**Background**

A rental firm hires out driverless transport vehicles to telecoms equipment plants for months at a time. Its customers move base-station panel antennas between assembly, test and packing. The antennas are too long for one small vehicle. The firm wants a matched pair of low lifting vehicles that carry one load frame between them. Hired units get rough handling and little care.

**Goals**

- Rated load: 300 kg on each vehicle.
- The frame carries an antenna 1,282 mm long and 414 mm wide; with its fittings it is 1,440 mm long and weighs 22 kg.
- Speed: 1.5 m/s empty, and at least 0.3 m/s as a pair under load.
- The load is not strained when the spacing of the vehicles wanders by 20 mm.
- Frames wait on adjustable stands; the pair lifts them at least 15 mm clear.
- Eight hours' work on a charge, and a recharge within five hours.
- One fitter changes a battery within 30 minutes, with hand tools and the wheels on the floor.
- A dead vehicle can be freed and pushed aside.

**Constraints**

- A lowered vehicle passes under benches with 350 mm of free height.
- Each vehicle is at most 700 x 900 mm in plan. The pair works side by side in 3 m aisles.
- Indoor concrete floors, with up to 10 mm of height difference between neighbouring wheels.
- Both vehicles and the frame together weigh at most 400 kg, for a van's tail lift.
- Safety to ISO 3691-4, among people on foot.
- 100 pairs a year, at a works cost of at most €35,000 a pair.
- The maker is a small builder of special machines. Tooling for the whole product may cost €25,000, and two fitters assemble each pair.

The designer's answer:

**What the floor and the load ask**

I take 170 kg for a vehicle, so a loaded one weighs 470 kg, or 4.6 kN. With 1.5% rolling resistance, a start at 0.5 m/s² needs 304 N, or 12 N·m at each 160 mm drive wheel. A protective stop at 1.5 m/s² needs 25 N·m. A 400 W servo with a 16:1 reducer gives 1.27 × 16 × 0.9 = 18 N·m rated and 50 peak.

The stop also needs grip, and so about half the weight on the drive wheels. Springs could press them down on a rigid chassis, but 2.2 kN of spring force would lift an empty vehicle, which weighs 1.7 kN, off its castors. I let the weight do it. Each drive wheel shares a rocker with a front castor, and the two rear castors share a beam. The rocker pivots lie 100 mm ahead of the axle and 190 mm behind the castor. With the beam 290 mm behind the axle, the drive wheels get 190/390 = 49% of the weight, and a little less with the castors trailing. The stop then asks for a friction of about 0.29, which polyurethane finds on dry concrete.

Three pivots also keep all six wheels down. Each swings 3 degrees either way onto a soft sleeve. With the chassis level, that allows 15 mm between a drive wheel and its castor, and 20 mm between the rear castors.

**Getting a lift under 350 mm**

Between the floor plate and the lowered lift plate there are 172 mm. A scissor folded to 10 degrees would need 1/tan 10° = 5.7 times the load in its actuator. A turning ball screw with its nut above it stacks up to 26 of bearings, 20 of gear, 90 of nut and 60 of stroke, 196 mm in all. So I turn the nut instead. It sits in a gear on two angular contact bearings at the top of a hollow column, and the screw rises through it without turning.

The lift needs 3.5 kN with the load centred. A 200 W servo, through 10:1 and 60/24 teeth onto a 10 mm lead, gives 7.5 kN at 20 mm/s. A ball screw runs back, so the motor's brake holds the load.

Tilting goes into four 25 mm shafts in bronze bushes. The full load on one foot of the frame, 172 mm off centre, is 506 N·m; I allow 553. With the bushes 62 mm apart, that is 2.2 kN on each, or 3.5 MPa. At a friction of 0.15 the eight bushes add 2.6 kN, so the lift then needs 6.1. At full height the shafts still fill the lower bushes.

The plate carries a crossed roller ring and a 132-tooth gear, so a vehicle can turn under its load. That drive gives 0.64 × 40 × 6 × 0.85 = 130 N·m. Turning a vehicle under the load at 1 rad/s² takes about 13.

Width is just as tight. The wheel motors end 62 mm from the centreline, and the column's radius is 53. This works because 34 mm of each drive lies inside its wheel's rim. Otherwise the motors would hit the column, or the vehicle would grow from 617 to 685 mm, only 15 short of the limit.

**Two vehicles that disagree by 20 mm**

A safety radio joins the two stop circuits within 50 ms. At 0.4 m/s that is 20 mm of travel, so I set the pair's speed there. If the frame were pinned to both vehicles, every such error would become a skidding wheel.

On vehicle A the frame stands on two feet, with four cones in round holes. On B it runs on two track rollers, and the cones stand in slots. Two of B's cones push a yoke that slides 25 mm each way between two springs, 43 N/mm together. At 20 mm they pass 860 N, some 60 mm below the middle of the rails. Over two section moduli of 5,900 mm³ that is about 4 MPa of bending. A code reader in each turntable sees a tag under the frame, and B steers on what it reads.

The frame is bolted from 40 x 40 slotted aluminium profile, which needs no tooling and can be repaired in a hire yard. At the full load of both vehicles, set on the antenna pads, the long rails see about 80 MPa, roughly half their yield strength, and sag about 10 mm. Under the antenna alone the sag is below 1 mm. Two short rails in the middle stop an antenna that slides sideways from dropping between the long ones.

**Making 200 vehicles with little tooling**

Castings and moulded covers would spend the tooling money on the first part. The chassis, rockers, beam and lift plates are therefore S235 plate, laser-cut, with some sawn bar and tube in the chassis, bearing seats machined afterwards and pivot seats finished after welding. Shims at each pivot take up the scatter of rolled plate and leave 0.3 mm of end float.

The covers are vacuum-formed ABS, 3.5 mm thick with 3 degrees of draft. They need three forming tools, because both end shells come off one. Besides these, the tyres need a mould, and the light bars and the rails of the light strips need two small dies for ABS profile. The two vehicles share every made part; only the colour of the light strips differs. Gearmotors, castors, bearings, ball screw, scanners, drives and battery are bought.

To save mass, the lift plate has five 56 mm holes. The lift base is waisted for the wheel motors: their undersides are level with its top, 50 mm above the floor, and swing 5 mm lower.

**Cables and fitters**

The battery is 48 V, 30 Ah. Four hanging loops follow the lift, and the wheel motors' leads flex with the rockers; the other leads are tied to the chassis or deck. No lead is fixed to the cover, which lifts off past the load plate after four screws. The leads that cross the scanners' slot do so behind both fields of view.

The chassis gets its pins, contactors and drives first, then the rockers and beam. The lift is built on the bench and lowered onto two dowels, one in a hole and one in a slot. Battery, ends, loaded deck, side panels, cover and load plate follow. For a battery change, the cover comes off, two screws driven from above free the front end, and its leads are unplugged. With its own two plugs and two screws undone, the pack then slides out forwards.

**Check against the brief**

- 300 kg a vehicle: the drives and lift have the force. The frame at that load is calculated only, and is to be proof-tested.
- Antenna: met for size and weight. It lies on eight rubber pads, and only friction holds it there. A knock could throw it off among people, so two lashing straps, anchored to the long rails, must hold it down; how tight the antenna's shell lets them be is to be tested.
- Speed: the drives are geared for 1.5 m/s, and the pair is set to 0.4. To be tested.
- Wander of 20 mm: met, with 25 each way. A stop on the brakes alone at full load may swing the float through about 20 mm, an estimate to be tested.
- Height: met, 308 of 350 mm over the cones.
- Lift off the stands: met on a level floor, if they hold the frame's support plates at 318 mm. The cones then pass 10 mm below the plates, and to either side of the feet, which hang 8 mm lower. The plates rise to 336, 18 mm clear. With both drive wheels 10 mm low, the lift sinks by 0.49 × 10 = 5 mm and tilts by about 1 degree, another 3 mm at the front foot, which leaves only 10, a miss. The stands must therefore be set 6 mm above the highest cone of a lowered vehicle parked in place, not by height from the floor, and the way in checked for high spots. Of the 60 mm stroke, 32 for the cones, 6 for this gap and 5 for the tilt then leave 17. That holds under the antenna. At full load the rails' sag can take more than the 2 mm to spare, so where the stands may hold such a frame must be worked out for the manual. The cones use up most of the 60 mm stroke.
- Plan size: met, 617 x 798 of 700 x 900 mm, over the bumpers.
- Aisle: met. The pair is 1,841 mm wide, and 2,641 of the 3,000 with 0.4 m of protective field on each side.
- Floor: missed. With both drive wheels and one front castor 10 mm below the other three castors, and all castors trailing, one rocker needs about 3.4 degrees, and its soft stops stand at 3. The rockers' sleeve holes must grow from 30.8 to 31.7 mm, for 3.5 degrees.
- Mass: met by estimate, 357 kg of the 400. With both vehicles at the full 170 kg and the frame with its steel supports at 36, it would be 376, so the first pair must be weighed.
- Eight hours: 1,440 Wh allows 180 W on average. To be tested.
- Recharge: met on paper, 30 Ah at 8 A is 3.75 of the five hours.
- Battery change: to be timed.
- Dead vehicle: a key switch frees the wheel brakes, on the hand charger if the pack is flat. To be tested. If the safety controller or its 24 V supply has failed, the key does nothing: a miss. The brakes must get a second release that bypasses both.
- ISO 3691-4: two laser scanners, two sensing edges and two stop buttons a vehicle feed a two-channel controller. To be assessed. While docking below 0.05 m/s, the leading field is muted and only the edge guards.
- Cost and tooling: not costed. Plate work, three forming tools, stock profile, bought drives and two like vehicles serve both. Quotes for the parts and all six tools, and the two fitters' hours, must be in before release.
- Rough handling: not shown. Knocks are to be tested, and the greasing that months of hire need worked out.

One more weak spot: the long rails lie 33 mm outside the feet, so a heavy load set on one rail alone can tip the frame. The long rails must move in until their outer faces lie over the middles of the feet, which makes the frame 2 × 172 = 344 mm wide; the antenna then overhangs it by 35 mm on each side. The pads must also stand 30 mm higher, because the antenna's junction box hangs 24 mm below the tops of the rails and would strike one.

The model that follows still has the wide frame, the low pads, the tight sleeve holes, no straps and no second brake release. I won't release it for building until all five are put right; the setting of the stands belongs in the manual and holds nothing up.

design.py (build123d, millimetres) builds the pieces and their assembly, and ends with product, the parts list, where each made piece names the folder of its shop programs. Its other words: bodies: what moves as one, the first standing still; joins: how the copies of a body hold; joints: a tree, each at 0 in the pose drawn; stops: copies that meet at the end of a range; couples: gears, screws, belts and cables; rolls: how it runs on the floor; springs: their two ends; cables: drawn only; order: each copy with the way it comes from, and how far; show: about six seconds of the product at work; along: threaded on before the wire is fixed; carries: the load of its use; yearly: how many are made in a year; spec: the ratings, loads, sizes and flows of such a product; drives: what moves each axis; tools: tool points with their payload. Part 1 of 5:

FILE: design.py
"""Two 5G under-ride lifting vehicles that carry one frame with a panel antenna.

A vehicle's own frame: origin on the floor between its drive wheels, +y forward, z up."""

import math
import re

from build123d import *


# ---------------------------------------------------------------- the pair
PITCH = 1224  # between the two turntable axes
STROKE, RAISED = 60, 16

# ---------------------------------------------------------------- skin
BODY_W, BODY_L, CORNER_R = 590, 772, 92
CLEARANCE = 30
WALL, DRAFT = 3.5, 3  # formed ABS
SEAM_Y, SHELL_TOP, SHELL_EDGE_R = 280, 172, 7
SHELL_DEEP = BODY_L / 2 - SEAM_Y
SHELL_SCREW = (260, 330)  # on the roof of an end shell, at each corner
COVER_Z, COVER_H, COVER_W, COVER_L = 190, 70, 580, 766
CREASE_X, CREASE_STEP, SHOULDER_DROP = 160, 4, 4
FACET, COVER_CORNER_R, COVER_EDGE_R = 20, 72, 8
LIP_W, LIP_H, LIP_OUT = 296, 16, 3
NOTCH_L, NOTCH_H = 250, 46
WELL_D = 388  # the load plate sinks into it
BUTTON_X, BUTTON_Z, BUTTON_WELL = 176, 218, 44
STOP_HOLE, STOP_D, STOP_RISE, STOP_DEEP = 22.5, 22, 39, 47  # IEC 60947-5-1 panel hole, 22.3 to 22.7
STOP_COLLAR, STOP_PANEL = 29.5, 2  # its ring is drawn for a panel of 2, and screws back for one of 5
STOP_NOTCH = (3.2, 12.85)  # the same standard's notch against turning: its width, and its floor from the axis
GUARD_D, GUARD_L, GUARD_FLOOR, GUARD_SEAT = 46, 40, 3, 1  # the collar lies in a recess, so that seat and tab make 5
CAMERA_X, CAMERA_WINDOW = 74, 20
SERVICE_X, SERVICE_WINDOW = {"reset": 122, "release": -122, "charge socket": -86}, 32
PANEL_Z, LEDGE_W, FIELD_L, FIELD_TOP, FIELD_DEEP = 34, 35, 350, 150, 6
FASCIA_W, FASCIA_Z, FASCIA_TOP, FASCIA_T, FASCIA_R = 400, 63, 146, 3, 15
EMBLEM_TOP, EMBLEM_W, EMBLEM_FOOT_W = 128, 82, 142
LAMP_X, LAMP_Z, LAMP_L, LAMP_H, LAMP_SCREW = 136, 90, 90, 29, 30
BOND, SEAM_GAP = 0.15, 0.5  # the glue line under the fascia; the room that formed parts need beside each other
LENS_Z = WALL + BOND + FASCIA_T
LAMP_HOLE = (LAMP_L - 5, LAMP_H - 5)
CHARGER_Z, CHARGER_HOLE, CHARGER_T, CHARGER_SCREW, CHARGER_POLES = 95, (60, 40, 6), 10, 22, {"plus": 10, "minus": -10}
BUMPER_H, BUMPER_DEEP = 30, 13
BUMPER_SCREW_Z, BUMPER_SCREWS, BUMPER_LEAD, BUMPER_LEAD_X, BUMPER_SLEEVE = 53, (-180, -60, 60, 180), 6, 146, 9
BAR_L, BAR_H, BAR_X, BAR_SEAT, BAR_SEAT_D = 300, 52, 274, 6, 10  # light bar: length, its top above the cover's rim, its back, the seats of its screws
BAR_SCREW, BAR_SHIFT = (70, 216), 10  # both bars lie forward of the middle, so that the cover's screws fit one way round only
STRIP_Z, STRIP_L, STRIP_H, STRIP_SUNK = 196, NOTCH_L - 6, 6, 3
STRIP_RAIL_H = 17  # the strips' rails stay on the deck, so no lead hangs on the cover

# ---------------------------------------------------------------- carrier frame and load
RAIL, RAIL_R, RAIL_BORE = 40, 3, 6.8  # 40 x 40 profile with 8 mm slots
SLOT, SLOT_LIP, SLOT_W, SLOT_DEEP = 8, 4.5, 20, 12.5
FRAME_L, FRAME_W, CAP_T = 1720, 450, 3
SUPPORT_L, SUPPORT_W, SUPPORT_T, SUPPORT_HOLES, SUPPORT_SCREW_Y, FLOAT = 416, 230, 8, (132, 188), 90, 25
FOOT_Y, FOOT, SUPPORT_TIP = 172, (20, 26, 8), (34, 204)  # each support stands on two feet or rollers, on the line through its lift's axis
ROLLER_D, ROLLER_W, ROLLER_BORE, ROLLER_WINDOW, SPINDLE_L, SPINDLE_SCREW = 35, 19, 15, (38, 20), 58, 20  # NATR 15
CODE_TAG = (100, 50, 0.5)
YOKE_T, YOKE_W, YOKE_GAP, YOKE_PLAY, YOKE_SLOT = 8, 52, 1, 2, 34  # it takes two cones of the second table, and follows them between two springs
SLIDER, SLIDER_L, SLIDER_SCREW, SLIDER_BUSH = 40, 56, (18, 13), (20, 16)
ROD_D, ROD_PLAY, ROD_POST_T, ROD_POST_H, ROD_POST_SCREW, FLOAT_TAP = 16, 0.03, 20, 48, 12, 10
SPRING_WIRE, SPRING_D, SPRING_COILS, SPRING_FREE, SPRING_L = 5, 36, 10, 130, 100  # 21 N/mm each, and neither comes slack
OVERRUN, SLEEVE_TIGHT = 3, 0.5  # the float ends on two soft sleeves, which give this far before a cone meets the end of its slot
CROSS_X = (-PITCH / 2 - SUPPORT_HOLES[1], -PITCH / 2 + SUPPORT_HOLES[0], PITCH / 2 - SUPPORT_HOLES[1], PITCH / 2 + SUPPORT_HOLES[1])
END_RAIL_X = (FRAME_L - RAIL) / 2
RUNG_X, RUNG_SEAT, RUNG_TAP = (-END_RAIL_X, -320, 255, END_RAIL_X), 14, 22  # the short rails between the long ones, each on two sunk screws
GUSSET_W, GUSSET_T, GUSSET_HOLE = 36, 6, RAIL / 2
JOINER_L, JOINER_T, JOINER_X = 80, 4, (-724, -142, 142, 724)
ANTENNA_L, ANTENNA_W, ANTENNA_H, ANTENNA_CROWN, ANTENNA_X, ANTENNA_CAP = 1250, 410, 90, 10, 21, 16
JUNCTION, TILT_UNIT_Y, TILT_UNIT_Z, LEAD_DROP, LEAD_REACH = (54, 90, 56), (-150, -105), 48, 32, 104
PAD_L, PAD_W, PAD_T, PAD_X, PAD_Y, PAD_SHIFT = 120, 14, 3, (-320, 295), 100, 12

# ---------------------------------------------------------------- chassis
PLATE_T = 8
FLOOR_TOP = CLEARANCE + PLATE_T
CHEEK_X, CHEEK_Y, CHEEK_TOP = 177, 215, 161  # its outer face, its end, its top
TONGUE_X, TONGUE_Y = 112, 378
BULKHEAD_Y = 277
TUBE, TUBE_WALL, VENT = 25, 3, 4
FLAT_W, FLAT_T = 25, 12  # the flat bar of the outriggers and the battery bearers
OUTRIGGER_L, POST_X, POST_Y, POST_H, PANEL_SCREW_X = 98, 205, 118, 30, 245  # the posts stand behind both scanners' fields
CROSS_TUBE_L = 2 * (CHEEK_X - PLATE_T)
STAY_L = BULKHEAD_Y - PLATE_T - CHEEK_Y
BEARER_L, BEARER_Y, TRAY_SCREW_X = 200, (245, 315), 60
MOTOR_GAP, GROMMET_AT, GROMMET_D = (38, 124), (-70, 128), 40
WHEEL_GUARD_Y, WHEEL_GUARD_T, WHEEL_GUARD, WHEEL_GUARD_GAP, TIE_HOLE = -87, 3, (103, 42, 150), (44, 104), 6  # reach, foot and top; the corner left open for the cables
ARCH_T, ARCH_LEG, ARCH_GAP = 3, (51, 25), 3  # the wheel arch lies level with the side panel's ledge: the reach and drop of its legs, its gap to the ledge

# ---------------------------------------------------------------- running gear
AXLE_Z, TRACK, WHEEL_D, WHEEL_W = 80, 500, 160, 50
RIM_D, RIM_BORE, WEB_T, WHEEL_PILOT, WHEEL_PCD, TREAD_CROWN = 144, 126, 8, 40, 60, 0.5
DRIVE_SPIGOT, DRIVE_PCD, DRIVE_FLANGE_T, DRIVE_REACH, DRIVE_BACK = 80, 100, 10, 59, 138
PIVOT_Y, ARM_T, ARM_GAP, SWING = 100, 20, 3, 3  # the drive wheels carry 48% of the loaded vehicle
PIN_D, BUSH_D, BUSH_FLANGE = 25, 28, 1.5  # the wrapped bush is sold oversize, to be pressed into H7
PIN_FLANGE, PIN_FLANGE_T, PIN_PCD, KEEPER_D, KEEPER_T = 58, 6, 42, 36, 5
SHIMS, END_FLOAT = 2.5, 0.3  # the shims are chosen at assembly, 0.3 to 3.6 in all, to leave this float with any rolled and coated plates
PIN_REACH = ARM_GAP + ARM_T + BUSH_FLANGE + END_FLOAT + SHIMS
BUFFER_AT, BUFFER_D, BUFFER_BORE, BUFFER_L, BUFFER_POST_L = 55, 25, 20, 24, 27  # a soft sleeve on a steel post
BUFFER_HOLE = round(BUFFER_D + 2 * BUFFER_AT * math.sin(math.radians(SWING)), 1)
CASTOR_X, CASTOR_Y, CASTOR_H, CASTOR_D, TRAIL = 190, 290, 105, 75, 25
SHELF, SHELF_T, CASTOR_BOLTS, CASTOR_PLATE_T = 80, 10, 30, 10
ARM_X = CHEEK_X + ARM_GAP + ARM_T  # a rocker's outer face
HUB_IN = ARM_X + DRIVE_REACH - (TRACK - WHEEL_W) / 2  # how far the rim reaches in over the reducer

# ---------------------------------------------------------------- lift, lowered
MODULE, BACKLASH, FACE = 2, 0.1, 20
LIFT_TEETH, TURN_TEETH = (60, 24), (132, 22)
LIFT_CENTRES, TURN_CENTRES = MODULE * sum(LIFT_TEETH) / 2, MODULE * sum(TURN_TEETH) / 2
LIFT_SLANT = -25  # the lift's gearmotor lies at this angle, to pass between the guide posts
BASE_X, BASE_Y, BASE_T, WAIST, BASE_HOLE = 160, 130, 12, (60, 40), 60
BASE_TOP = FLOOR_TOP + BASE_T
BASE_SCREW, DOWEL_AT = (90, 105), ((-100, 62), (100, -62))
DOWEL_D, DOWEL_TIGHT, DOWEL_PLAY = 8, 0.03, 0.03
DOWEL_SLOT = 11, 8.1  # one dowel places the lift base; the other, in a slot that points at the first, only keeps it from turning
DOWEL_SLANT = math.degrees(math.atan2(DOWEL_AT[1][1] - DOWEL_AT[0][1], DOWEL_AT[1][0] - DOWEL_AT[0][0]))
TAP_DEEP, FOOT_TAP, CAP_TAP, NUT_TAP, SKIRT_TAP, HEAD_SEAT, PILOT_SUNK = 18, 17, 12, 11, 10, (9.5, 5.5), 3.5
COLUMN_D, COLUMN_BORE, COLUMN_SUNK, COLUMN_TOP, FOOT_PCD, CAP_PCD = 106, 78, 2, 150, 92, 96
COLUMN_Z = BASE_TOP - COLUMN_SUNK
BEARING_D, BEARING_OD, BEARING_B, BEARING_PROUD, BEARING_TIGHT = 60, 85, 13, 3, 0.02  # 71912, a pair back to back, on k6 and in H7
BEARING_Z = COLUMN_TOP + BEARING_PROUD - 2 * BEARING_B
GEARBOX_T, GEAR_Z, SHOULDER_D, HUB_END = 10, 166, 68, 114
SCREW_D, LEAD, SCREW_Z, SCREW_PCD = 32, 10, 48, 18
SCREW_SEAT, SCREW_SUNK = SCREW_D + 0.04, 4  # the screw's end is centred by its crests, in a recess under the lift plate
SCREW_NOSE, SHOULDER = (10, 1.5), (6, 10, 6.2)  # the plate rocks on this nose, so the nut takes no bending; four shoulder screws, loose in their holes, take the torque
LOCK_NUT_D, LOCK_NUT_T, LOCK_NUT_PCD, WRENCH_HOLE, SET_SCREW_L = 76, 10, 68, 4, 8
NUT_D, NUT_FLANGE, NUT_FLANGE_T, NUT_PCD, NUT_ANGLES = 50, 80, 12, 65, (0, 45, 135, 180, 225, 315)  # DIN 69051
NUT_BODY = GEAR_Z + FACE - SCREW_Z - STROKE
WASHER_D, WASHER_T = 38, 8
SENSOR_L, LONG_SENSOR_L, SENSOR_TAIL, SENSOR_GAP = 44, 70, 6, 1  # each gap is set by the sensor's thread, and locked by its nut
LIMIT_ANGLE, UPPER_LIMIT_Z, LOWER_LIMIT_R = 45, 102, 72  # one sees the stop washer over the last 6 up, the other the lift plate over the last 3 down
BLOCK_X, BLOCK_D = 76, 18
GUIDE_X, GUIDE_Y, GUIDE_D, GUIDE_L, GUIDE_FLATS, GUIDE_TAP = 138, 88, 25, 152, (22, 10), 24
GUIDE_POST, GUIDE_H, GUIDE_THREAD, GUIDE_FLOOR, GUIDE_HOOK = 40, 156, 30, 6, (8, 25)  # the last is the hole for a pin spanner, which also vents the bore
SLEEVE_D, SLEEVE_L, SLEEVE_Z = (30, 32), 25, (69, GUIDE_H - 25)  # two bushes a post: 553 N m on the lift is 2.2 kN, or 3.5 MPa, on each
SPOT, POST_SPOT, SHAFT_SPOT = 0.5, 41, 30  # posts and shafts stand on milled spot faces
REDUCER, REDUCER_PILOT, REDUCER_PCD, SHAFT_D, SHAFT_L, SHAFT_STEP = 60, 40, 52, 14, 36, 5
SERVO_FROM, MOTOR_REACH, LIFT_DROP, TURN_DROP = 46, 155, 68, 64
KEY, KEY_L, KEY_SUNK = 5, 25, 3  # DIN 6885
PINION_HUB, PINION_HUB_L, PINION_L, END_WASHER = 26, 10, 32, (22, 5)
PLATFORM_Z, PLATFORM_D, PLATFORM_T = 210, 372, 12
SKIRT_T, SKIRT_Z, SKIRT_H, SKIRT_ANGLES = 1.5, 198, 54, (90, 210, 330)
SKIRT_R = PLATFORM_D / 2 + 0.15  # inside

RING_D, RING_OD, RING_B, RING_PITCH, RING_IN_PCD, RING_OUT_PCD, RING_HOLES = 80, 165, 22, 124, 97, 148, 10
RING_SUNK, RING_RELIEF, RING_PLAY = 2, (114, 172), 0.04
RING_Z = PLATFORM_Z + PLATFORM_T - RING_SUNK
TURN_GEAR_Z, TURN_GEAR_H, TURN_GEAR_BORE, TURN_GEAR_NECK = 226, 30, 134, 250
HOME_R, HOME_HOLE = 110, 10
TABLE_D, TABLE_T, TABLE_PCD, MAT_T = 380, 10, 220, 3
TABLE_Z = TURN_GEAR_Z + TURN_GEAR_H
CONE_AT, CONE_D, CONE_H, CONE_TIP, CONE_TAP, CONE_HOLE = 80, 24, 42, 3, 15, 28.5  # they catch 12 mm of offset, and leave the table 1.1 degrees
CONE_SUNK, CONE_PLAY = 3, 0.15  # each stands in a seat of the load plate, which takes its shear
CONE_SLOTS = (24.5, 30, 30, 30)  # the first slot guides the float and catches 10 mm; the others leave this table 1.1 degrees too
RUNWAY = (72, 26, 2)  # hard strips in the mat, under the carrier's feet and rollers
READER, READER_SCREW, READER_PLUG, READER_GROOVE = (52, 40, 22), 30, 21, (6, 8)  # the code reader looks up from inside the slewing ring
PANE_D, PANE_T, PANE_HOLE = 100, 2, 84
SUPPORT_Z = TABLE_Z + TABLE_T + RUNWAY[2] + FOOT[2] + RAISED
RAIL_Z = SUPPORT_Z + SUPPORT_T + RAIL  # underside of the long rails

# ---------------------------------------------------------------- sheet metal and electrics
TRAY_T, END_T, DECK_T, BRACKET_T = 2, 3, 4, 5
END_Y, END_X, END_TOP, END_FOOT, END_SCREW = BODY_L / 2 - WALL, 198, 150, 42, (58, 368)
WING_X, WING_L, DRIVER_HOLE = 150, 66, 13  # the wings under a shell's corners; the way down to an end's two screws
BRACKET_X, BRACKET_W, BRACKET_LEG, BRACKET_DROP, BRACKET_HOLE = BODY_W / 2 - FIELD_DEEP - WALL, 50, 52, 100, 8
TRAY_X, TRAY_Y, TRAY_SIDE = 116, (66, 372), 30
CLINCH_HOLE = 6.4
BATTERY, BATTERY_Y, BATTERY_EAR = (226, 285, 110), 72, (90, 364)
DECK_Z = CHEEK_TOP + POST_H
DECK_Y, DECK_HOLE, DECK_HOLE_R, DECK_SIDE, DECK_SIDE_L, TAB_Y, TAB_W, TAB_H = 361, 390, 60, 40, 480, 330, 52, 46
TABS = ((-BUTTON_X, -1), (BUTTON_X, 1), (-BUTTON_X, 1))  # two stop buttons and the isolator
SERVICE_Y, SERVICE_TAB_W = 366, 40
SCANNER, SCANNER_H, SCANNER_HEAD = 80, 86, (72, 60, 34)  # square and height; its head's two diameters and its length
SCANNER_Y, SCAN_Z, SCAN_TIP, SCANNER_NOTCH = 332, 182, 17, 70  # its axis; the scan plane above the floor and from the head's tip; the room for the head in a shell's roof
SCANNER_SCREW_X, SCANNER_SCREW_Z, SCANNER_TAP, SCANNER_PLUG_Z = 30, (213, 229), 8, 244
SPEAKER_HOLE, KEY_HOLE = 40, 14  # a side panel's screws come out through the key holes
EAR, EAR_T = 12, 3  # a module's two lugs
MODULES = {  # on the deck: length, width, height, place, turn
    "Computer": (76, 120, 45, (-98, -285), 0),
    "Radio module": (70, 56, 22, (-214, -220), 0),
    "Ethernet switch": (84, 40, 24, (208, -218), 0),
    "Safety controller": (110, 50, 45, (106, 250), 180),
    "Safety radio": (60, 44, 30, (-244, 55), -90),
    "Main converter": (110, 44, 34, (244, 0), 90),
    "Logic converter": (60, 44, 24, (-244, -55), -90),
    "Speaker": (52, 52, 26, (236, 200), 90),
    "Camera": (30, 34, 40, (CAMERA_X, 344), 180),
}
PLUGS = {  # the nose's width and height, the grip's length; each voltage and duty has its own nose
    "Battery plug": (34, 14, 13), "Power plug": (18, 8, 11), "Motor plug": (13, 12, 11), "Feed plug": (12.5, 5, 9),
    "Rail plug": (7.5, 8.5, 9), "Logic plug": (6, 10, 7), "Signal plug": (9, 7, 7), "Safety plug": (11, 6, 7), "Network plug": (11.7, 8, 18),  # the last is an RJ45
}
SOCKET_DEEP, SOCKET_GAP, SOCKET_TIERS = 5, 4.3, (14, 34)
SERVO, SERVO_AT = (96, 84, 34), (-153, 90)
FUSE, FUSE_AT, MINUS_BAR, MINUS_BAR_AT = (46, 28, 28), (-147, 172), (76, 24, 14), (0, -168)
DECK_FUSES = {"branch fuse": (-216, 196), "charge fuse": (-248, 196)}
STUD_D, STUD_H, FUSE_STUDS, MINUS_STUDS, CONTACTOR_STUDS, ISOLATOR_STUDS = 6, 14, (-12, 12), (-27, -9, 9, 27), (10, -10), (-10, 10)
TAG_T, TAG_REACH, TAGS = 1.5, 24, {"Large tag": 7, "Medium tag": 5.6, "Small tag": 4}  # across their barrels
CONTACTOR_AT, CONTACTOR_D, CONTACTOR_H, CONTACTOR_SCREW = (60, -243), 40, 58, 25
ISOLATOR_DEEP, FITTING_DEEP, AERIAL_STUDS, AERIAL_STUD_L = 53, 34, (-24, -8, 8, 24), 8  # SMA sockets
BOARD_T, BOARD_R, STANDOFF_H, BOARD_INSET = 1.6, 3, 10, 5
CONTROLLER, CONTROLLER_AT = (140, 90), (118, -290)
POWER_BOARD, POWER_BOARD_AT = (110, 64), (-64, 236)
CONTROLLER_PLUGS = {  # the middle of each upright connector on its board
    "supply": (-54, 36), "safety": (-36, 36), "left drive": (-14, 36), "right drive": (4, 36), "power board": (24, 36), "battery": (38, 36), "computer": (52, 36),
    "rear left lamp": (-52, -36), "rear right lamp": (-40, -36), "front left lamp": (-28, -36), "front right lamp": (-16, -36), "left strip": (0, -36), "right strip": (18, -36), "speaker": (34, -36),
    "lower limit": (60, 18), "upper limit": (60, 4), "home": (60, -10),
}
POWER_PLUGS = {"supply": (-34, -22), "main converter": (-8, -22), "logic converter": (12, -22), "controller": (34, -22), "charge socket": (-34, 24), "charger": (-4, 24), "pack": (32, -8)}
CONNECTOR_H, SUPPLY_POLES = 9, 7.2  # the supply comes in on an XT60
AERIAL_AT, AERIAL, AERIAL_SCREW, AERIAL_POST_H = (230, 300), (22, 100, 2), 25, 45  # each stands on the deck, on nylon posts, just under the plastic cover

UP = (Align.CENTER, Align.CENTER, Align.MIN)
DOWN = (Align.CENTER, Align.CENTER, Align.MAX)
LEAN = math.tan(math.radians(DRAFT))
CLEAR = {3: 3.4, 4: 4.5, 5: 5.5, 6: 6.6, 8: 9, 12: 13.5}  # clearance holes
SUNK = {5: 11.2, 6: 13.44, 8: 17.92}  # ISO 10642 heads
COARSE = {3: 0.5, 4: 0.7, 5: 0.8, 6: 1, 8: 1.25, 12: 1.75}
FINE = 1.5  # pitch of the M30 and M60 threads


# ================================================================ patterns and sketches
def polar(radius, angle):
    return radius * math.cos(math.radians(angle)), radius * math.sin(math.radians(angle))


def ring(diameter, count, start=0, about=(0, 0)):
    """The places on a bolt circle."""
    return [(about[0] + x, about[1] + y) for x, y in (polar(diameter / 2, start + 360 * k / count) for k in range(count))]


def corners(x, y, about=(0, 0)):
    return [(about[0] + a * x, about[1] + b * y) for a, b in ((1, 1), (-1, 1), (-1, -1), (1, -1))]


def both(x, y):
    return [(-x, y), (x, y)]


def mirrored(half):
    """A whole outline from its right half."""
    return [*half, *[(-p[0], *p[1:]) for p in reversed(half)]]


def outline(points, plane=Plane.XY):
    """A sketch through corners (x, y) or (x, y, radius)."""
    area = sum(a[0] * b[1] - a[1] * b[0] for a, b in zip(points, [*points[1:], points[0]]))
    with BuildSketch(plane) as sketch:
        Polygon(*[p[:2] for p in (points if area > 0 else points[::-1])], align=None)
        for p in points:
            if len(p) > 2 and p[2]:
                fillet(sketch.vertices().sort_by_distance((*p[:2], 0))[0], p[2])
    return sketch.sketch


def section(points):
    """The half section (radius, z) of a round piece."""
    return outline(points, Plane.XZ)


def holes(places, diameter, top=0, depth=None):
    """Holes along z: through, or blind from the face at z = top."""
    with Locations(*[(x, y, top) for x, y in places]):
        if depth:
            Cylinder(diameter / 2, abs(depth), align=DOWN if depth > 0 else UP, mode=Mode.SUBTRACT)
        else:
            Hole(diameter / 2)


def sunk_holes(places, size, face, way=1):
    """Countersunk clearance holes in the face at z = face, which looks along way."""
    with Locations(*[Location((x, y, face), (0 if way > 0 else 180, 0, 0)) for x, y in places]):
        CounterSinkHole(CLEAR[size] / 2, SUNK[size] / 2, counter_sink_angle=90)


def gear_outline(teeth):
    """Involute teeth of 20 degrees, one of them on +x."""
    pitch = MODULE * teeth / 2
    base, tip, root = pitch * math.cos(math.radians(20)), pitch + MODULE, pitch - 1.25 * MODULE
    involute = lambda r: math.degrees(math.tan(math.acos(base / r)) - math.acos(base / r))
    half = lambda r: math.degrees((math.pi * MODULE / 2 - BACKLASH) / (2 * pitch)) + involute(pitch) - involute(max(r, base))
    low = max(base, root)
    flank = (low, (low + tip) / 2, tip)
    with BuildLine() as tooth:
        for side in (-1, 1):
            ThreePointArc(*[polar(r, side * half(r)) for r in flank])
            if low > root:
                Line(polar(root, side * half(low)), polar(low, side * half(low)))
        Line(polar(tip, -half(tip)), polar(tip, half(tip)))
        Line(polar(root, half(low)), polar(root, 360 / teeth - half(low)))
    return Face(Wire([edge.rotate(Axis.Z, 360 * k / teeth) for k in range(teeth) for edge in tooth.edges()]))


def bent(legs, thickness, plane):
    """The section of bent sheet: legs runs along its outer face, turning left; the inner radius is one thickness."""
    ways = [Vector(b[0] - a[0], b[1] - a[1]).normalized() for a, b in zip(legs, legs[1:])]
    left = [Vector(-w.Y, w.X) * thickness for w in ways]
    shifts = [left[0], *((a + b) / (1 + a.dot(b) / thickness**2) for a, b in zip(left, left[1:])), left[-1]]
    radius = lambda k, r: r if 0 < k < len(legs) - 1 else 0
    inner = [(x + s.X, y + s.Y, radius(k, thickness)) for k, ((x, y), s) in enumerate(zip(legs, shifts))]
    return outline([(*p, radius(k, 2 * thickness)) for k, p in enumerate(legs)] + inner[::-1], plane)


def keyed_hole(plane=Plane.XY):
    """A 22 mm panel hole, with its notch toward +x."""
    with BuildSketch(plane) as hole:
        Circle(STOP_HOLE / 2)
        Rectangle(STOP_NOTCH[1], STOP_NOTCH[0], align=(Align.MIN, Align.CENTER))
    return hole.sketch


def tip_diameter(teeth):
    return MODULE * (teeth + 2)


CONES = corners(CONE_AT, CONE_AT)
GUIDES = corners(GUIDE_X, GUIDE_Y)
NUT_HOLES = [polar(NUT_PCD / 2, a) for a in NUT_ANGLES]
PIN_HOLES = ring(PIN_PCD, 3, 90)
RING_IN_HOLES = ring(RING_IN_PCD, RING_HOLES, 180 / RING_HOLES)
READER_HOLES = ring(2 * READER_SCREW, 2, 90)
FEET = ring(2 * FOOT_Y, 2, 90)
AERIAL_HOLES = [p for at in corners(*AERIAL_AT) for p in ring(2 * AERIAL_SCREW, 2, 90, at)]


# ================================================================ skin
def hood(inset, below=0):
    """The top cover's body, inset from its outer face and carried on below its rim."""
    x, y, top = COVER_W / 2 - inset + below * LEAN, COVER_L / 2 - inset + below * LEAN, COVER_H - inset
    end = [(CREASE_X, y, 60 - inset), (x, y - FACET, COVER_CORNER_R - inset)]
    edge = COVER_W / 2 + 20
    crown = [(CREASE_X - 10, top, 14 - inset), (CREASE_X, top - CREASE_STEP, 10 + inset), (edge, top - CREASE_STEP - SHOULDER_DROP), (edge, -below - 1)]
    with BuildPart() as body:
        extrude(outline(mirrored(end + [(a, -b, r) for a, b, r in reversed(end)]), Plane.XY.offset(-below)), top + below + 5, taper=DRAFT)
        extrude(outline(mirrored(crown), Plane.XZ), COVER_L, both=True, mode=Mode.INTERSECT)
        roof = [f for f in body.faces() if f.normal_at().Z > 0.5]
        fillet([e for f in roof for e in f.edges() if sum(e in g.edges() for g in roof) == 1], COVER_EDGE_R - inset)
        lip = [(y + LIP_OUT, -below), (COVER_L / 2 + LIP_OUT - inset - LIP_H * LEAN, LIP_H - LIP_OUT - inset * 0.4, 6 - inset), (COVER_L / 2 - inset - 6, LIP_H + 3 - inset * 0.4), (COVER_L / 2 - inset - 6, -below)]
        with BuildPart():  # the low lip across each end, which runs out at 45 degrees
            extrude(outline(mirrored(lip[:3]), Plane.YZ), LIP_W, both=True)
            reach = LIP_W / 2 - inset * 0.4
            extrude(outline(mirrored([(reach - 6, y + LIP_OUT + 6), (reach + 12, y - 9), (reach + 12, 9 - y), (reach - 6, -y - LIP_OUT - 6)])), COVER_H, both=True, mode=Mode.INTERSECT)
    return body.part


def cover_windows():
    """Place, axis and diameter of the holes in the cover's ends."""
    z = BUTTON_Z - COVER_Z
    return [((x, way * COVER_L / 2, z), way, d) for x, way, d in ((-BUTTON_X, -1, BUTTON_WELL), (BUTTON_X, 1, BUTTON_WELL), (-BUTTON_X, 1, BUTTON_WELL), (CAMERA_X, 1, CAMERA_WINDOW), *[(x, 1, SERVICE_WINDOW) for x in SERVICE_X.values()])]


def make_top_cover():
    with BuildPart() as cover:
        add(hood(0))
        add(hood(WALL, 1), mode=Mode.SUBTRACT)
        Hole(WELL_D / 2)
        with Locations(*both(COVER_W / 2, 0)):  # notches for the light bars
            Box(40, NOTCH_L, 2 * NOTCH_H, mode=Mode.SUBTRACT)
        for at, _, d in cover_windows():
            with Locations(at):
                Cylinder(d / 2, 40, rotation=(90, 0, 0), mode=Mode.SUBTRACT)
    return cover.part


def end_body(inset, below=0):
    """An end shell's body: y is the height above the floor, z points out from the seam."""
    x, top = BODY_W / 2 - inset + below * LEAN, SHELL_TOP - inset + below * LEAN
    with BuildPart() as body:
        extrude(outline(mirrored([(x, -below), (x, top)]), Plane.XY.offset(-below)), SHELL_DEEP - inset + below, taper=DRAFT)
        fillet(body.faces().sort_by(Axis.Z)[-1].edges().filter_by(Axis.Y), CORNER_R - inset)
        roof = body.faces().sort_by(Axis.Y)[-1]
        fillet([e for e in roof.edges() if e.center().Z > 0], SHELL_EDGE_R - inset)
    return body.part


def roof_holes():
    """In an end shell's roof: each hole's diameter, and a place on the outer face whose z points out."""
    at = lambda x, y: Pos(x, SHELL_TOP - (y - SEAM_Y) * LEAN, y - SEAM_Y)
    return [(CLEAR[4], at(*p) * Rot(DRAFT - 90, 0, 0)) for p in both(*SHELL_SCREW)] + [(DRIVER_HOLE, at(*p) * Rot(-90, 0, 0)) for p in both(*END_SCREW)]


def end_shell(charger):
    with BuildPart() as shell:
        add(end_body(0))
        add(end_body(WALL, 1), mode=Mode.SUBTRACT)
        split(bisect_by=Plane.XZ.offset(-CLEARANCE), keep=Keep.BOTTOM)
        with BuildSketch(Plane.XY.offset(SHELL_DEEP)):
            with Locations(*both(LAMP_X, LAMP_Z)):
                SlotOverall(*LAMP_HOLE)
            with Locations(*[(x, BUMPER_SCREW_Z) for x in BUMPER_SCREWS]):
                Circle(CLEAR[5] / 2)
            with Locations((BUMPER_LEAD_X, BUMPER_SCREW_Z)):
                Circle(BUMPER_LEAD / 2)
            if charger:
                with Locations((0, CHARGER_Z)):
                    RectangleRounded(*CHARGER_HOLE)
        extrude(amount=-2 * WALL, mode=Mode.SUBTRACT)
        for d, place in roof_holes():  # the driver's two lie under the cover
            with Locations(place):
                Cylinder(d / 2, 4 * WALL, mode=Mode.SUBTRACT)
        with BuildSketch(Plane.XZ.offset(-SHELL_TOP)):  # round the scanner's head, and open so that the end slides off
            SlotCenterToCenter(2 * (SCANNER_Y - SEAM_Y), SCANNER_NOTCH, rotation=90)
        extrude(amount=4 * WALL, mode=Mode.SUBTRACT)
    return shell.part


def make_rear_shell():
    return end_shell(charger=False)


def make_front_shell():
    return end_shell(charger=True)


def make_fascia():
    with BuildPart() as fascia:
        with BuildSketch():
            add(outline(mirrored([(EMBLEM_W / 2, EMBLEM_TOP, 12), (EMBLEM_FOOT_W / 2, FASCIA_Z, 10), (FASCIA_W / 2, FASCIA_Z, FASCIA_R), (FASCIA_W / 2, FASCIA_TOP, FASCIA_R)])))
            with Locations(*both(LAMP_X, LAMP_Z)):
                SlotOverall(*LAMP_HOLE, mode=Mode.SUBTRACT)
        extrude(amount=FASCIA_T)
    return fascia.part


def side_body(inset, below=0, beyond=0):
    """A side panel's body: x runs along the vehicle, y is the height above the floor, z points out."""
    face, shift = LEDGE_W - inset, inset * 0.4
    with BuildPart() as body:
        ledge = [(-below, 0), (face, 0), (face, SHELL_TOP - inset - face * LEAN, SHELL_EDGE_R - inset), (-below, SHELL_TOP - inset + below * LEAN)]
        extrude(outline(ledge, Plane.ZY), SEAM_Y - SEAM_GAP + beyond, both=True)
        field = [(FIELD_L / 2 + shift, -40), (FIELD_L / 2 + shift, FIELD_TOP + shift, 20 + shift)]
        extrude(outline(mirrored(field), Plane.XY.offset(face)), -FIELD_DEEP, taper=45, mode=Mode.SUBTRACT)
    return body.part


def make_side_panel():
    with BuildPart() as panel:
        add(side_body(0))
        add(side_body(WALL, 1, 1), mode=Mode.SUBTRACT)
        split(bisect_by=Plane.XZ.offset(-PANEL_Z), keep=Keep.BOTTOM)
    return panel.part


BAR_FACE = COVER_W / 2 - WALL - BAR_X
STRIP_FLOOR = BAR_FACE - SEAM_GAP - STRIP_SUNK


def bar_section():
    """Across the light bar: its face leans with the cover's wall, its back is upright, and a ledge rests on the deck's flange."""
    foot, ledge = STRIP_RAIL_H + SEAM_GAP, DECK_Z + DECK_SIDE - COVER_Z
    return [(0, foot), (BAR_FACE - foot * LEAN, foot), (BAR_FACE - BAR_H * LEAN, BAR_H), (-DECK_T, BAR_H), (-DECK_T, ledge), (0, ledge)]


def strip_rail_section():
    """Across the rail under the light bar: its back lies on the deck's flange, and the strip lies in its groove."""
    face, low, high = BAR_FACE - SEAM_GAP, STRIP_Z - STRIP_H / 2 - COVER_Z, STRIP_Z + STRIP_H / 2 - COVER_Z
    return [(0, 0), (face, 0), (face - low * LEAN, low), (STRIP_FLOOR, low), (STRIP_FLOOR, high), (face - high * LEAN, high), (face - STRIP_RAIL_H * LEAN, STRIP_RAIL_H), (0, STRIP_RAIL_H)]


def make_strip_rail():
    with BuildPart() as holder:
        extrude(outline(strip_rail_section()), BAR_L / 2, both=True)
    return holder.part


def make_light_bar():
    with BuildPart() as bar:
        extrude(outline(bar_section()), BAR_L / 2, both=True)
        with Locations(*[(0, BAR_SCREW[1] - COVER_Z, z) for z in (-BAR_SCREW[0], BAR_SCREW[0])]):
            Cylinder(CLEAR[4] / 2, 40, rotation=(0, 90, 0), mode=Mode.SUBTRACT)
            with Locations((BAR_SEAT, 0, 0)):
                Cylinder(BAR_SEAT_D / 2, 10, rotation=(0, 90, 0), align=UP, mode=Mode.SUBTRACT)
    return bar.part


def make_light_strip():
    with BuildPart() as strip:
        Box(STRIP_SUNK - 0.5, STRIP_H - 0.2, STRIP_L, align=(Align.MIN, Align.CENTER, Align.CENTER))
    return strip.part


def make_bumper():
    """A ribbed sensing edge on its aluminium carrier, bent to the shell."""
    side = BODY_W / 2 + SEAM_GAP
    x, rib = side - SHELL_DEEP * LEAN, BUMPER_H / 6
    with BuildPart() as bumper:
        with BuildLine(Plane.XY) as path:
            FilletPolyline((-side, 0), (-x, -SHELL_DEEP), (x, -SHELL_DEEP), (side, 0), radius=CORNER_R - 2 * SEAM_GAP)
        ribs = [p for k in (2, 4) for p in ((BUMPER_DEEP, rib * k - 1.5), (BUMPER_DEEP - 1.5, rib * k), (BUMPER_DEEP, rib * k + 1.5))]
        start = Plane((-side, 0, 0), x_dir=(-1, -LEAN, 0), z_dir=(-LEAN, 1, 0))
        sweep(outline([(0, 0), (BUMPER_DEEP, 0, 6), *ribs, (BUMPER_DEEP, BUMPER_H, 6), (0, BUMPER_H)], start), path.wire())
        with Locations(*[(x, -SHELL_DEEP, BUMPER_SCREW_Z - CLEARANCE) for x in BUMPER_SCREWS]):
            Cylinder(2.5, 16, rotation=(90, 0, 0), mode=Mode.SUBTRACT)  # tapped M5
        with Locations((BUMPER_LEAD_X, -SHELL_DEEP - 1, BUMPER_SCREW_Z - CLEARANCE)):
            Cylinder(BUMPER_LEAD / 2 - 0.4, BUMPER_SLEEVE + 1, rotation=(-90, 0, 0), align=UP)  # the sleeve of its lead
    return bumper.part


def make_lamp_body():
    with BuildPart() as lamp:
        with BuildSketch():
            SlotOverall(LAMP_HOLE[0] - 1, LAMP_HOLE[1] - 1)
        extrude(amount=LENS_Z)
        with BuildSketch(Plane.XY.offset(LENS_Z)):
            SlotOverall(LAMP_L, LAMP_H)
        extrude(amount=3)
        chamfer(lamp.edges().group_by(Axis.Z)[-1], 1.5)
        with BuildSketch(Plane.XY.offset(LENS_Z)):
            SlotOverall(LAMP_L - 12, LAMP_H - 10)
        extrude(amount=5, mode=Mode.SUBTRACT)
        holes(both(LAMP_SCREW, 0), 4, depth=-6)
        cut_sockets(SOCKETS["Lamp body"])
    return lamp.part


def make_lamp_lens():
    with BuildPart() as lens:
        with BuildSketch(Plane.XY.offset(LENS_Z)):
            SlotOverall(LAMP_L - 12, LAMP_H - 10)
        extrude(amount=3)
        fillet(lens.edges().group_by(Axis.Z)[-1], 2)
    return lens.part


def guard_section():
    recess = STOP_COLLAR / 2 + 0.25
    return [(STOP_HOLE / 2, 0), (GUARD_D / 2, 0), (GUARD_D / 2, GUARD_L), (BUTTON_WELL / 2 - 1, GUARD_L), (BUTTON_WELL / 2 - 1, GUARD_FLOOR), (recess, GUARD_FLOOR), (recess, GUARD_SEAT), (STOP_HOLE / 2, GUARD_SEAT)]


def make_button_guard():
    with BuildPart() as guard:
        revolve(section(guard_section()), Axis.Z)
        extrude(keyed_hole(), GUARD_SEAT, mode=Mode.SUBTRACT)
    return guard.part


def lug():
    """It lies in the notch of a panel hole."""
    Box(STOP_NOTCH[1] - 0.3, STOP_NOTCH[0] - 0.2, DECK_T - 0.5, align=(Align.MIN, Align.CENTER, Align.MAX))


def key_slot(z):
    with Locations((0, 0, z)):
        Box(8, 2, 8, mode=Mode.SUBTRACT)


def make_stop_body():
    with BuildPart() as body:
        Cylinder(STOP_COLLAR / 2, 11, align=UP)
        fillet(body.edges().group_by(Axis.Z)[-1], 1.2)
        Cylinder(STOP_D / 2, 13, align=DOWN)
        lug()
        holes([(0, 0)], 0.82 * STOP_D + 0.3, top=11, depth=6)
    return body.part


def make_stop_head():
    """No finger gets beside it in its well, so a key lets it go."""
    with BuildPart() as head:
        revolve(section([(0, 10.2), (0.41 * STOP_D, 10.2), (0.41 * STOP_D, 20), (15, 20, 1.5), (15, STOP_RISE, 6), (6.5, STOP_RISE), (6.5, STOP_RISE - 1), (6, STOP_RISE - 1), (6, STOP_RISE), (0, STOP_RISE)]), Axis.Z)
        key_slot(STOP_RISE)
    return head.part


def make_stop_nut():
    with BuildPart() as nut:
        with BuildSketch(Plane.XY.offset(-STOP_PANEL)):
            Circle(14.5)
            with PolarLocations(14.5, 12):
                Circle(1.45, mode=Mode.SUBTRACT)
            Circle(STOP_D / 2, mode=Mode.SUBTRACT)
        extrude(amount=-6)
    return nut.part


def make_stop_contacts():
    with BuildPart() as contacts:
        with BuildSketch(Plane.XY.offset(-13)):
            RectangleRounded(29.5, 29.5, 2)
        extrude(amount=-6)
        with Locations((0, 0, -STOP_DEEP)):
            with GridLocations(10, 0, 2, 1):
                Box(9.7, 38, STOP_DEEP - 19, align=UP)
            with GridLocations(10, 38, 2, 2), Locations((0, 0, 8)):  # the wires go in at the blocks' ends
                Box(4.5, 12, 4.5, mode=Mode.SUBTRACT)
            with GridLocations(10, 28, 2, 2):  # sunk terminal screws
                Cylinder(3.25, 6, mode=Mode.SUBTRACT)
                with Locations((0, 0, 1)):
                    Cylinder(2.75, 2.4, align=UP)
                    Box(5.5, 1, 1.6, mode=Mode.SUBTRACT)
    return contacts.part


def make_isolator_knob():
    with BuildPart() as knob:
        revolve(section([(0, 10.2), (9, 10.2), (9, 12), (16, 12), (16, 20, 2), (0, 20)]), Axis.Z)
        with BuildSketch(Plane.XY.offset(20)):
            SlotOverall(26, 9)
        extrude(amount=STOP_RISE - 22)
        chamfer(knob.edges().group_by(Axis.Z)[-1], 1.5)
    return knob.part


def make_isolator_contacts():
    with BuildPart() as contacts:
        with BuildSketch(Plane.XY.offset(-13)):
            RectangleRounded(40, 46, 4)
        extrude(amount=13 - ISOLATOR_DEEP)
        with Locations(*[(x, 0, -ISOLATOR_DEEP) for x in ISOLATOR_STUDS]):
            Cylinder(STUD_D / 2, STUD_H, align=DOWN)
    return contacts.part


def make_fitting_body():  # of the reset button, the brake key and the charge socket
    with BuildPart() as body:
        revolve(section([(0, -FITTING_DEEP), (10, -FITTING_DEEP), (10, -13), (STOP_D / 2, -13), (STOP_D / 2, 0), (14, 0), (14, 8, 1.5), (9, 8), (9, 2), (0, 2)]), Axis.Z)
        lug()
    return body.part


def make_reset_cap():
    with BuildPart() as cap:
        revolve(section([(0, 2), (8.9, 2), (8.9, 11, 1.5), (0, 11)]), Axis.Z)
    return cap.part


def make_key_cylinder():
    with BuildPart() as cylinder:
        add(make_reset_cap())
        key_slot(11)
    return cylinder.part


def make_charge_socket():
    with BuildPart() as socket:
        add(make_fitting_body())
        holes([(4, 0)], 4, 2, 10)
        holes([(-4, 0)], 3, 2, 10)
        holes([(0, 5.5)], 3, 2, 10)  # the plug's pilot pin opens two contacts in here
    return socket.part


# ================================================================ carrier frame and load
def rail_section():
    """The outline of the slotted profile, and its hollow corners."""
    h, floor = RAIL / 2, RAIL / 2 - SLOT_DEEP
    lip = [(SLOT / 2, h), (SLOT / 2, h - SLOT_LIP), (SLOT_W / 2, h - SLOT_LIP), (SLOT_W / 2, floor + 5), (SLOT_W / 2 - 5, floor)]
    side = [(h, h, RAIL_R), *mirrored(lip)]
    turned = lambda points, k: [(*((p[0], p[1]), (-p[1], p[0]), (-p[0], -p[1]), (p[1], -p[0]))[k], *p[2:]) for p in points]
    return [p for k in range(4) for p in turned(side, k)], [turned([(12.5, 12.5, 1), (17.5, 12.5, 1), (17.5, 17.5, 1), (12.5, 17.5, 1)], k) for k in range(4)]


def rail(length):
    edge, hollows = rail_section()
    with BuildPart() as profile:
        with BuildSketch():
            add(outline(edge))
            for hollow in hollows:
                add(outline(hollow), mode=Mode.SUBTRACT)
            Circle(RAIL_BORE / 2, mode=Mode.SUBTRACT)
        extrude(amount=length / 2, both=True)
    return profile.part


def make_long_rail():
    """The screws of the short rails are sunk to the floor of the slot on +x."""
    with BuildPart() as profile:
        add(rail(FRAME_L))
        with Locations(*[Pos(RAIL / 2 - SLOT_DEEP, 0, z) * Rot(0, 90, 0) for z in RUNG_X]):
            Cylinder(RUNG_SEAT / 2, SLOT_DEEP, align=UP, mode=Mode.SUBTRACT)
            Cylinder(CLEAR[8] / 2, RAIL, align=DOWN, mode=Mode.SUBTRACT)
    return profile.part


def make_cross_rail():
    return rail(FRAME_W)


def make_end_rail():
    with BuildPart() as profile:
        add(rail(FRAME_W - 2 * RAIL))
        for way in (-1, 1):
            holes([(0, 0)], 8, way * (FRAME_W / 2 - RAIL), way * RUNG_TAP)
    return profile.part


def make_rail_cap():
    with BuildPart() as cap:
        with BuildSketch():
            RectangleRounded(RAIL, RAIL, RAIL_R)
        extrude(amount=CAP_T)
        chamfer(cap.edges().group_by(Axis.Z)[-1], 1)
        Cylinder(RAIL_BORE / 2 + 0.04, 10, align=DOWN)  # its pin has barbs
    return cap.part


def make_corner_bracket():
    """Die-cast: one leg lies along x, the other along z."""
    with BuildPart() as bracket:
        extrude(outline([(0, 0), (RAIL, 0), (RAIL, 3), (3, RAIL), (0, RAIL)], Plane.XZ), GUSSET_W / 2, both=True)
        with Locations((GUSSET_T, 0, GUSSET_T)):
            Box(RAIL, GUSSET_W - 6, RAIL, align=(Align.MIN, Align.CENTER, Align.MIN), mode=Mode.SUBTRACT)
        holes([(GUSSET_HOLE, 0)], CLEAR[6])
        with Locations((0, 0, GUSSET_HOLE)):
            Cylinder(CLEAR[6] / 2, RAIL, rotation=(0, 90, 0), mode=Mode.SUBTRACT)
    return bracket.part


def make_hammer_nut():
    """Its shoulders bear under the slot's lips at z = 0; the slot runs along x."""
    turning = lambda y: outline([(3.9, y, 3.5), (-3.9, y), (-3.9, -y, 3.5), (3.9, -y)])  # two round corners let it turn one way
    with BuildPart() as nut:
        extrude(outline(mirrored([(9.5, 0), (9.5, -2.5), (7, -5)]), Plane.YZ), 3.9, both=True)
        extrude(turning(9.5), -5, mode=Mode.INTERSECT)
        extrude(turning(3.9), 2.2)
        Hole(3)
    return nut.part


def make_joining_plate():
    with BuildPart() as plate:
        with BuildSketch():
            RectangleRounded(JOINER_L, RAIL, 4)
        extrude(amount=JOINER_T)
        holes(both(JOINER_L / 4, 0), CLEAR[6])
    return plate.part


def support_screws():
    return [p for x in SUPPORT_HOLES for p in corners(x, SUPPORT_SCREW_Y)]


def spindle_screws():
    return [p for at in FEET for p in ring(2 * SPINDLE_SCREW, 2, 90, at)]


ROD_Z = SUPPORT_T + YOKE_GAP + YOKE_T + SLIDER / 2  # above the support's underside
ROD_POST_X = SLIDER_L / 2 + SPRING_L + ROD_POST_T / 2
ROD_L, FLOAT_BUFFER_L = 2 * ROD_POST_X + ROD_POST_T, SPRING_L - FLOAT
YOKE_CONES = CONES[::2]


def floating_screws():
    """Those of the rollers' spindles and of the rod's posts."""
    return spindle_screws() + corners(ROD_POST_X, ROD_POST_SCREW)


def support_plate(travel):
    half = [(*SUPPORT_TIP, 15), (SUPPORT_L / 2, SUPPORT_W / 2, 15)]
    with BuildPart() as plate:
        with BuildSketch():
            add(outline(mirrored(half + [(x, -y, r) for x, y, r in reversed(half)])))
            for at, width in zip(CONES, CONE_SLOTS):
                with Locations(at):
                    if travel:
                        SlotOverall(CONE_D + 2 * travel, width, mode=Mode.SUBTRACT)
                    else:
                        Circle(CONE_HOLE / 2, mode=Mode.SUBTRACT)
            if travel:
                with Locations(*FEET):
                    RectangleRounded(*ROLLER_WINDOW, 1, mode=Mode.SUBTRACT)
        extrude(amount=SUPPORT_T)
        sunk_holes(support_screws() + floating_screws() * bool(travel), 6, 0, -1)
    return plate.part


def make_fixed_support():
    return support_plate(0)


def make_floating_support():  # it runs on rollers, and its slots take up the spacing error between the vehicles
    return support_plate(FLOAT + YOKE_PLAY + OVERRUN)


def make_yoke():
    """Its two slots lie on a diagonal, so their push doesn't turn the table; they leave it free across the carrier."""
    with BuildPart() as yoke:
        with BuildSketch():
            SlotCenterToCenter(math.dist(*YOKE_CONES), YOKE_W, rotation=45)
            RectangleRounded(SLIDER_L + 8, SLIDER + 16, 6)
            with Locations(*YOKE_CONES):
                SlotOverall(YOKE_SLOT, CONE_D + 2 * YOKE_PLAY, rotation=90, mode=Mode.SUBTRACT)
        extrude(amount=YOKE_T)
        sunk_holes(corners(*SLIDER_SCREW), 6, 0, -1)
    return yoke.part


def bore_along_x(diameter, length, z):
    """A through bore with a lead-in at each mouth."""
    r, end = diameter / 2, length / 2
    revolve(outline([(-end, 0), (end, 0), (end, r + 0.5), (end - 0.5, r), (0.5 - end, r), (-end, r + 0.5)], Plane.XY.offset(z)), Axis((0, 0, z), (1, 0, 0)), mode=Mode.SUBTRACT)


def make_slider():
    with BuildPart() as slider:
        Box(SLIDER_L, SLIDER, SLIDER, align=UP)
        bore_along_x(SLIDER_BUSH[0], SLIDER_L, SLIDER / 2)
        holes(corners(*SLIDER_SCREW), 6, 0, -FLOAT_TAP)
    return slider.part


def make_slider_bush():  # it is sold oversize, to be pressed into H7
    with BuildPart() as bush:
        add(flat_ring(ROD_D + 0.06, *SLIDER_BUSH))
        chamfer(bush.edges().filter_by(GeomType.CIRCLE), 0.4)
    return bush.part

def make_rod_post():
    with BuildPart() as post:
        Box(ROD_POST_T, SLIDER, ROD_POST_H, align=UP)
        bore_along_x(ROD_D + ROD_PLAY, ROD_POST_T, ROD_Z - SUPPORT_T)
        holes(ring(2 * ROD_POST_SCREW, 2, 90), 6, 0, -FLOAT_TAP)
    return post.part


def make_float_rod():
    """A keeper at each end holds the posts against the springs."""
    with BuildPart() as rod:
        Cylinder(ROD_D / 2, ROD_L)
        chamfer(rod.edges().filter_by(GeomType.CIRCLE), 1)
        for end in (-1, 1):
            holes([(0, 0)], 8, end * ROD_L / 2, end * TAP_DEEP)
    return rod.part


def make_float_spring():
    return flat_ring(SPRING_D - 2 * SPRING_WIRE, SPRING_D, SPRING_L)


def make_float_buffer():  # it grips the rod, inside a spring
    return flat_ring(ROD_D - SLEEVE_TIGHT, BUFFER_D, FLOAT_BUFFER_L)


def flat(length, width, thickness, radius=3):
    with BuildPart() as plate:
        with BuildSketch():
            RectangleRounded(length, width, radius)
        extrude(amount=thickness)
    return plate.part


def make_support_foot():
    return flat(*FOOT)


def make_code_tag():
    return flat(*CODE_TAG)


ROLLER_Z = ROLLER_D / 2 - FOOT[2]  # its axis, above the support's underside
SPINDLE_FLAT, SPINDLE_SEAT = ROLLER_Z - SUPPORT_T, ROLLER_WINDOW[1] - 0.4


def make_roller_spindle():
    """It lies along x; the flats on +z are screwed to the support."""
    with BuildPart() as spindle:
        Cylinder(ROLLER_BORE / 2, SPINDLE_L, rotation=(0, 90, 0))
        with Locations(*[(x, 0, SPINDLE_FLAT) for x, _ in both(SPINDLE_SEAT / 2 + SPINDLE_L / 4, 0)]):
            Box(SPINDLE_L / 2, ROLLER_BORE, ROLLER_BORE, align=UP, mode=Mode.SUBTRACT)
        holes(both(SPINDLE_SCREW, 0), 6)
    return spindle.part


def roller_ring(half):
    with BuildPart() as part:
        revolve(section([(r, -z, *more) for r, z, *more in reversed(half)] + half), Axis.Z)
    return part.part


def make_roller_inner_ring():
    w = ROLLER_W / 2
    return roller_ring([(10, w - 1.5), (13.5, w - 1.5), (13.5, w), (ROLLER_BORE / 2 + 0.01, w)])


def make_roller_outer_ring():
    w = ROLLER_W / 2
    return roller_ring([(ROLLER_D / 2, w - 0.5, 0.6), (13.6, w - 0.5), (13.6, w - 1.55), (10.03, w - 1.55)])


def make_antenna_pad():
    return flat(PAD_L, PAD_W, PAD_T)


def radome_section(grow=0):
    y, top = ANTENNA_W / 2 + grow, ANTENNA_H + grow
    with BuildSketch(Plane.YZ) as sketch:
        with BuildLine():
            Polyline((-y, top), (-y, -grow), (y, -grow), (y, top))
            ThreePointArc((y, top), (0, top + ANTENNA_CROWN), (-y, top))
        make_face()
        fillet(sketch.vertices().group_by(Axis.Y)[-1], 18)
        fillet(sketch.vertices().group_by(Axis.Y)[0], 8)
    return sketch.sketch


def make_antenna_radome():
    with BuildPart() as radome:
        extrude(radome_section(), ANTENNA_L / 2, both=True)
    return radome.part


def make_antenna_cap():
    with BuildPart() as cap:
        extrude(radome_section(2), ANTENNA_CAP)
        fillet(cap.faces().sort_by(Axis.X)[-1].edges(), 4)
    return cap.part


def make_antenna_tilt_unit():
    with BuildPart() as unit:
        revolve(section([(0, 0), (12, 0), (12, 6), (17, 6), (17, 44, 4), (11, 44), (11, 52), (0, 52)]), Axis.Z)
    return unit.part


def make_antenna_lead():
    """From a tilt unit down into the junction box, which grips its collar."""
    with BuildPart() as lead:
        with BuildLine(Plane.XZ) as path:
            FilletPolyline((0, 52), (0, 72), (-LEAD_DROP, 86), (-LEAD_DROP, LEAD_REACH), radius=14)
        with BuildSketch(Plane.XY.offset(52)):
            Circle(9)
        sweep(path=path.wire())
        with Locations((-LEAD_DROP, 0, LEAD_REACH)):
            add(lead_end())
    return lead.part


def lead_end():
    with BuildPart(mode=Mode.PRIVATE) as end:
        revolve(section([(0, 0), (9, 0), (9, 4), (11, 4), (11, 8), (0, 8)]), Axis.Z)
    return end.part


def make_antenna_box():
    """Origin: between the two leads, where they enter it along z; x points up."""
    deep, wide, high = JUNCTION
    with BuildPart() as box:
        with Locations((13 - high / 2, 0, 0)):
            Box(high, wide, deep, align=UP)
        fillet(box.edges(), 1.5)
        with GridLocations(0, TILT_UNIT_Y[1] - TILT_UNIT_Y[0], 1, 2):
            add(lead_end(), mode=Mode.SUBTRACT)
    return box.part


# ================================================================ plugs and sockets
BATTERY_PLUG, POWER, MOTOR, FEED, RAIL_PLUG, LOGIC, SIGNAL, SAFETY, NETWORK = PLUGS


def socket_row(kinds, at, out, along=(1, 0, 0)):
    """Keyed sockets side by side, by their labels; the z of each points out of its mouth."""
    widths = [PLUGS[kind][0] + SOCKET_GAP for kind in kinds.values()]
    middles = [sum(widths[:k]) + (width - sum(widths)) / 2 for k, width in enumerate(widths)]
    return {label: (kind, Plane(at, along, out).location * Pos(x, 0, 0)) for (label, kind), x in zip(kinds.items(), middles)}


def module_sockets(name, kinds, side=1, tier=0):
    _, width, high, *_ = MODULES[name]
    return socket_row(kinds, (0, side * width / 2, SOCKET_TIERS[tier] if tier else min(high / 2, SOCKET_TIERS[0])), (0, side, 0))


def signals(*labels):
    return dict.fromkeys(labels, SIGNAL)


def safeties(*labels):
    return dict.fromkeys(labels, SAFETY)


def servo_sockets(plane, length, encoders):
    top = lambda kinds, y, z: socket_row(kinds, plane.from_local_coords((0, y, z)), plane.y_dir, plane.x_dir)
    return top({"motor": MOTOR}, 37, length - 60) | top(encoders, 35, length - 13)
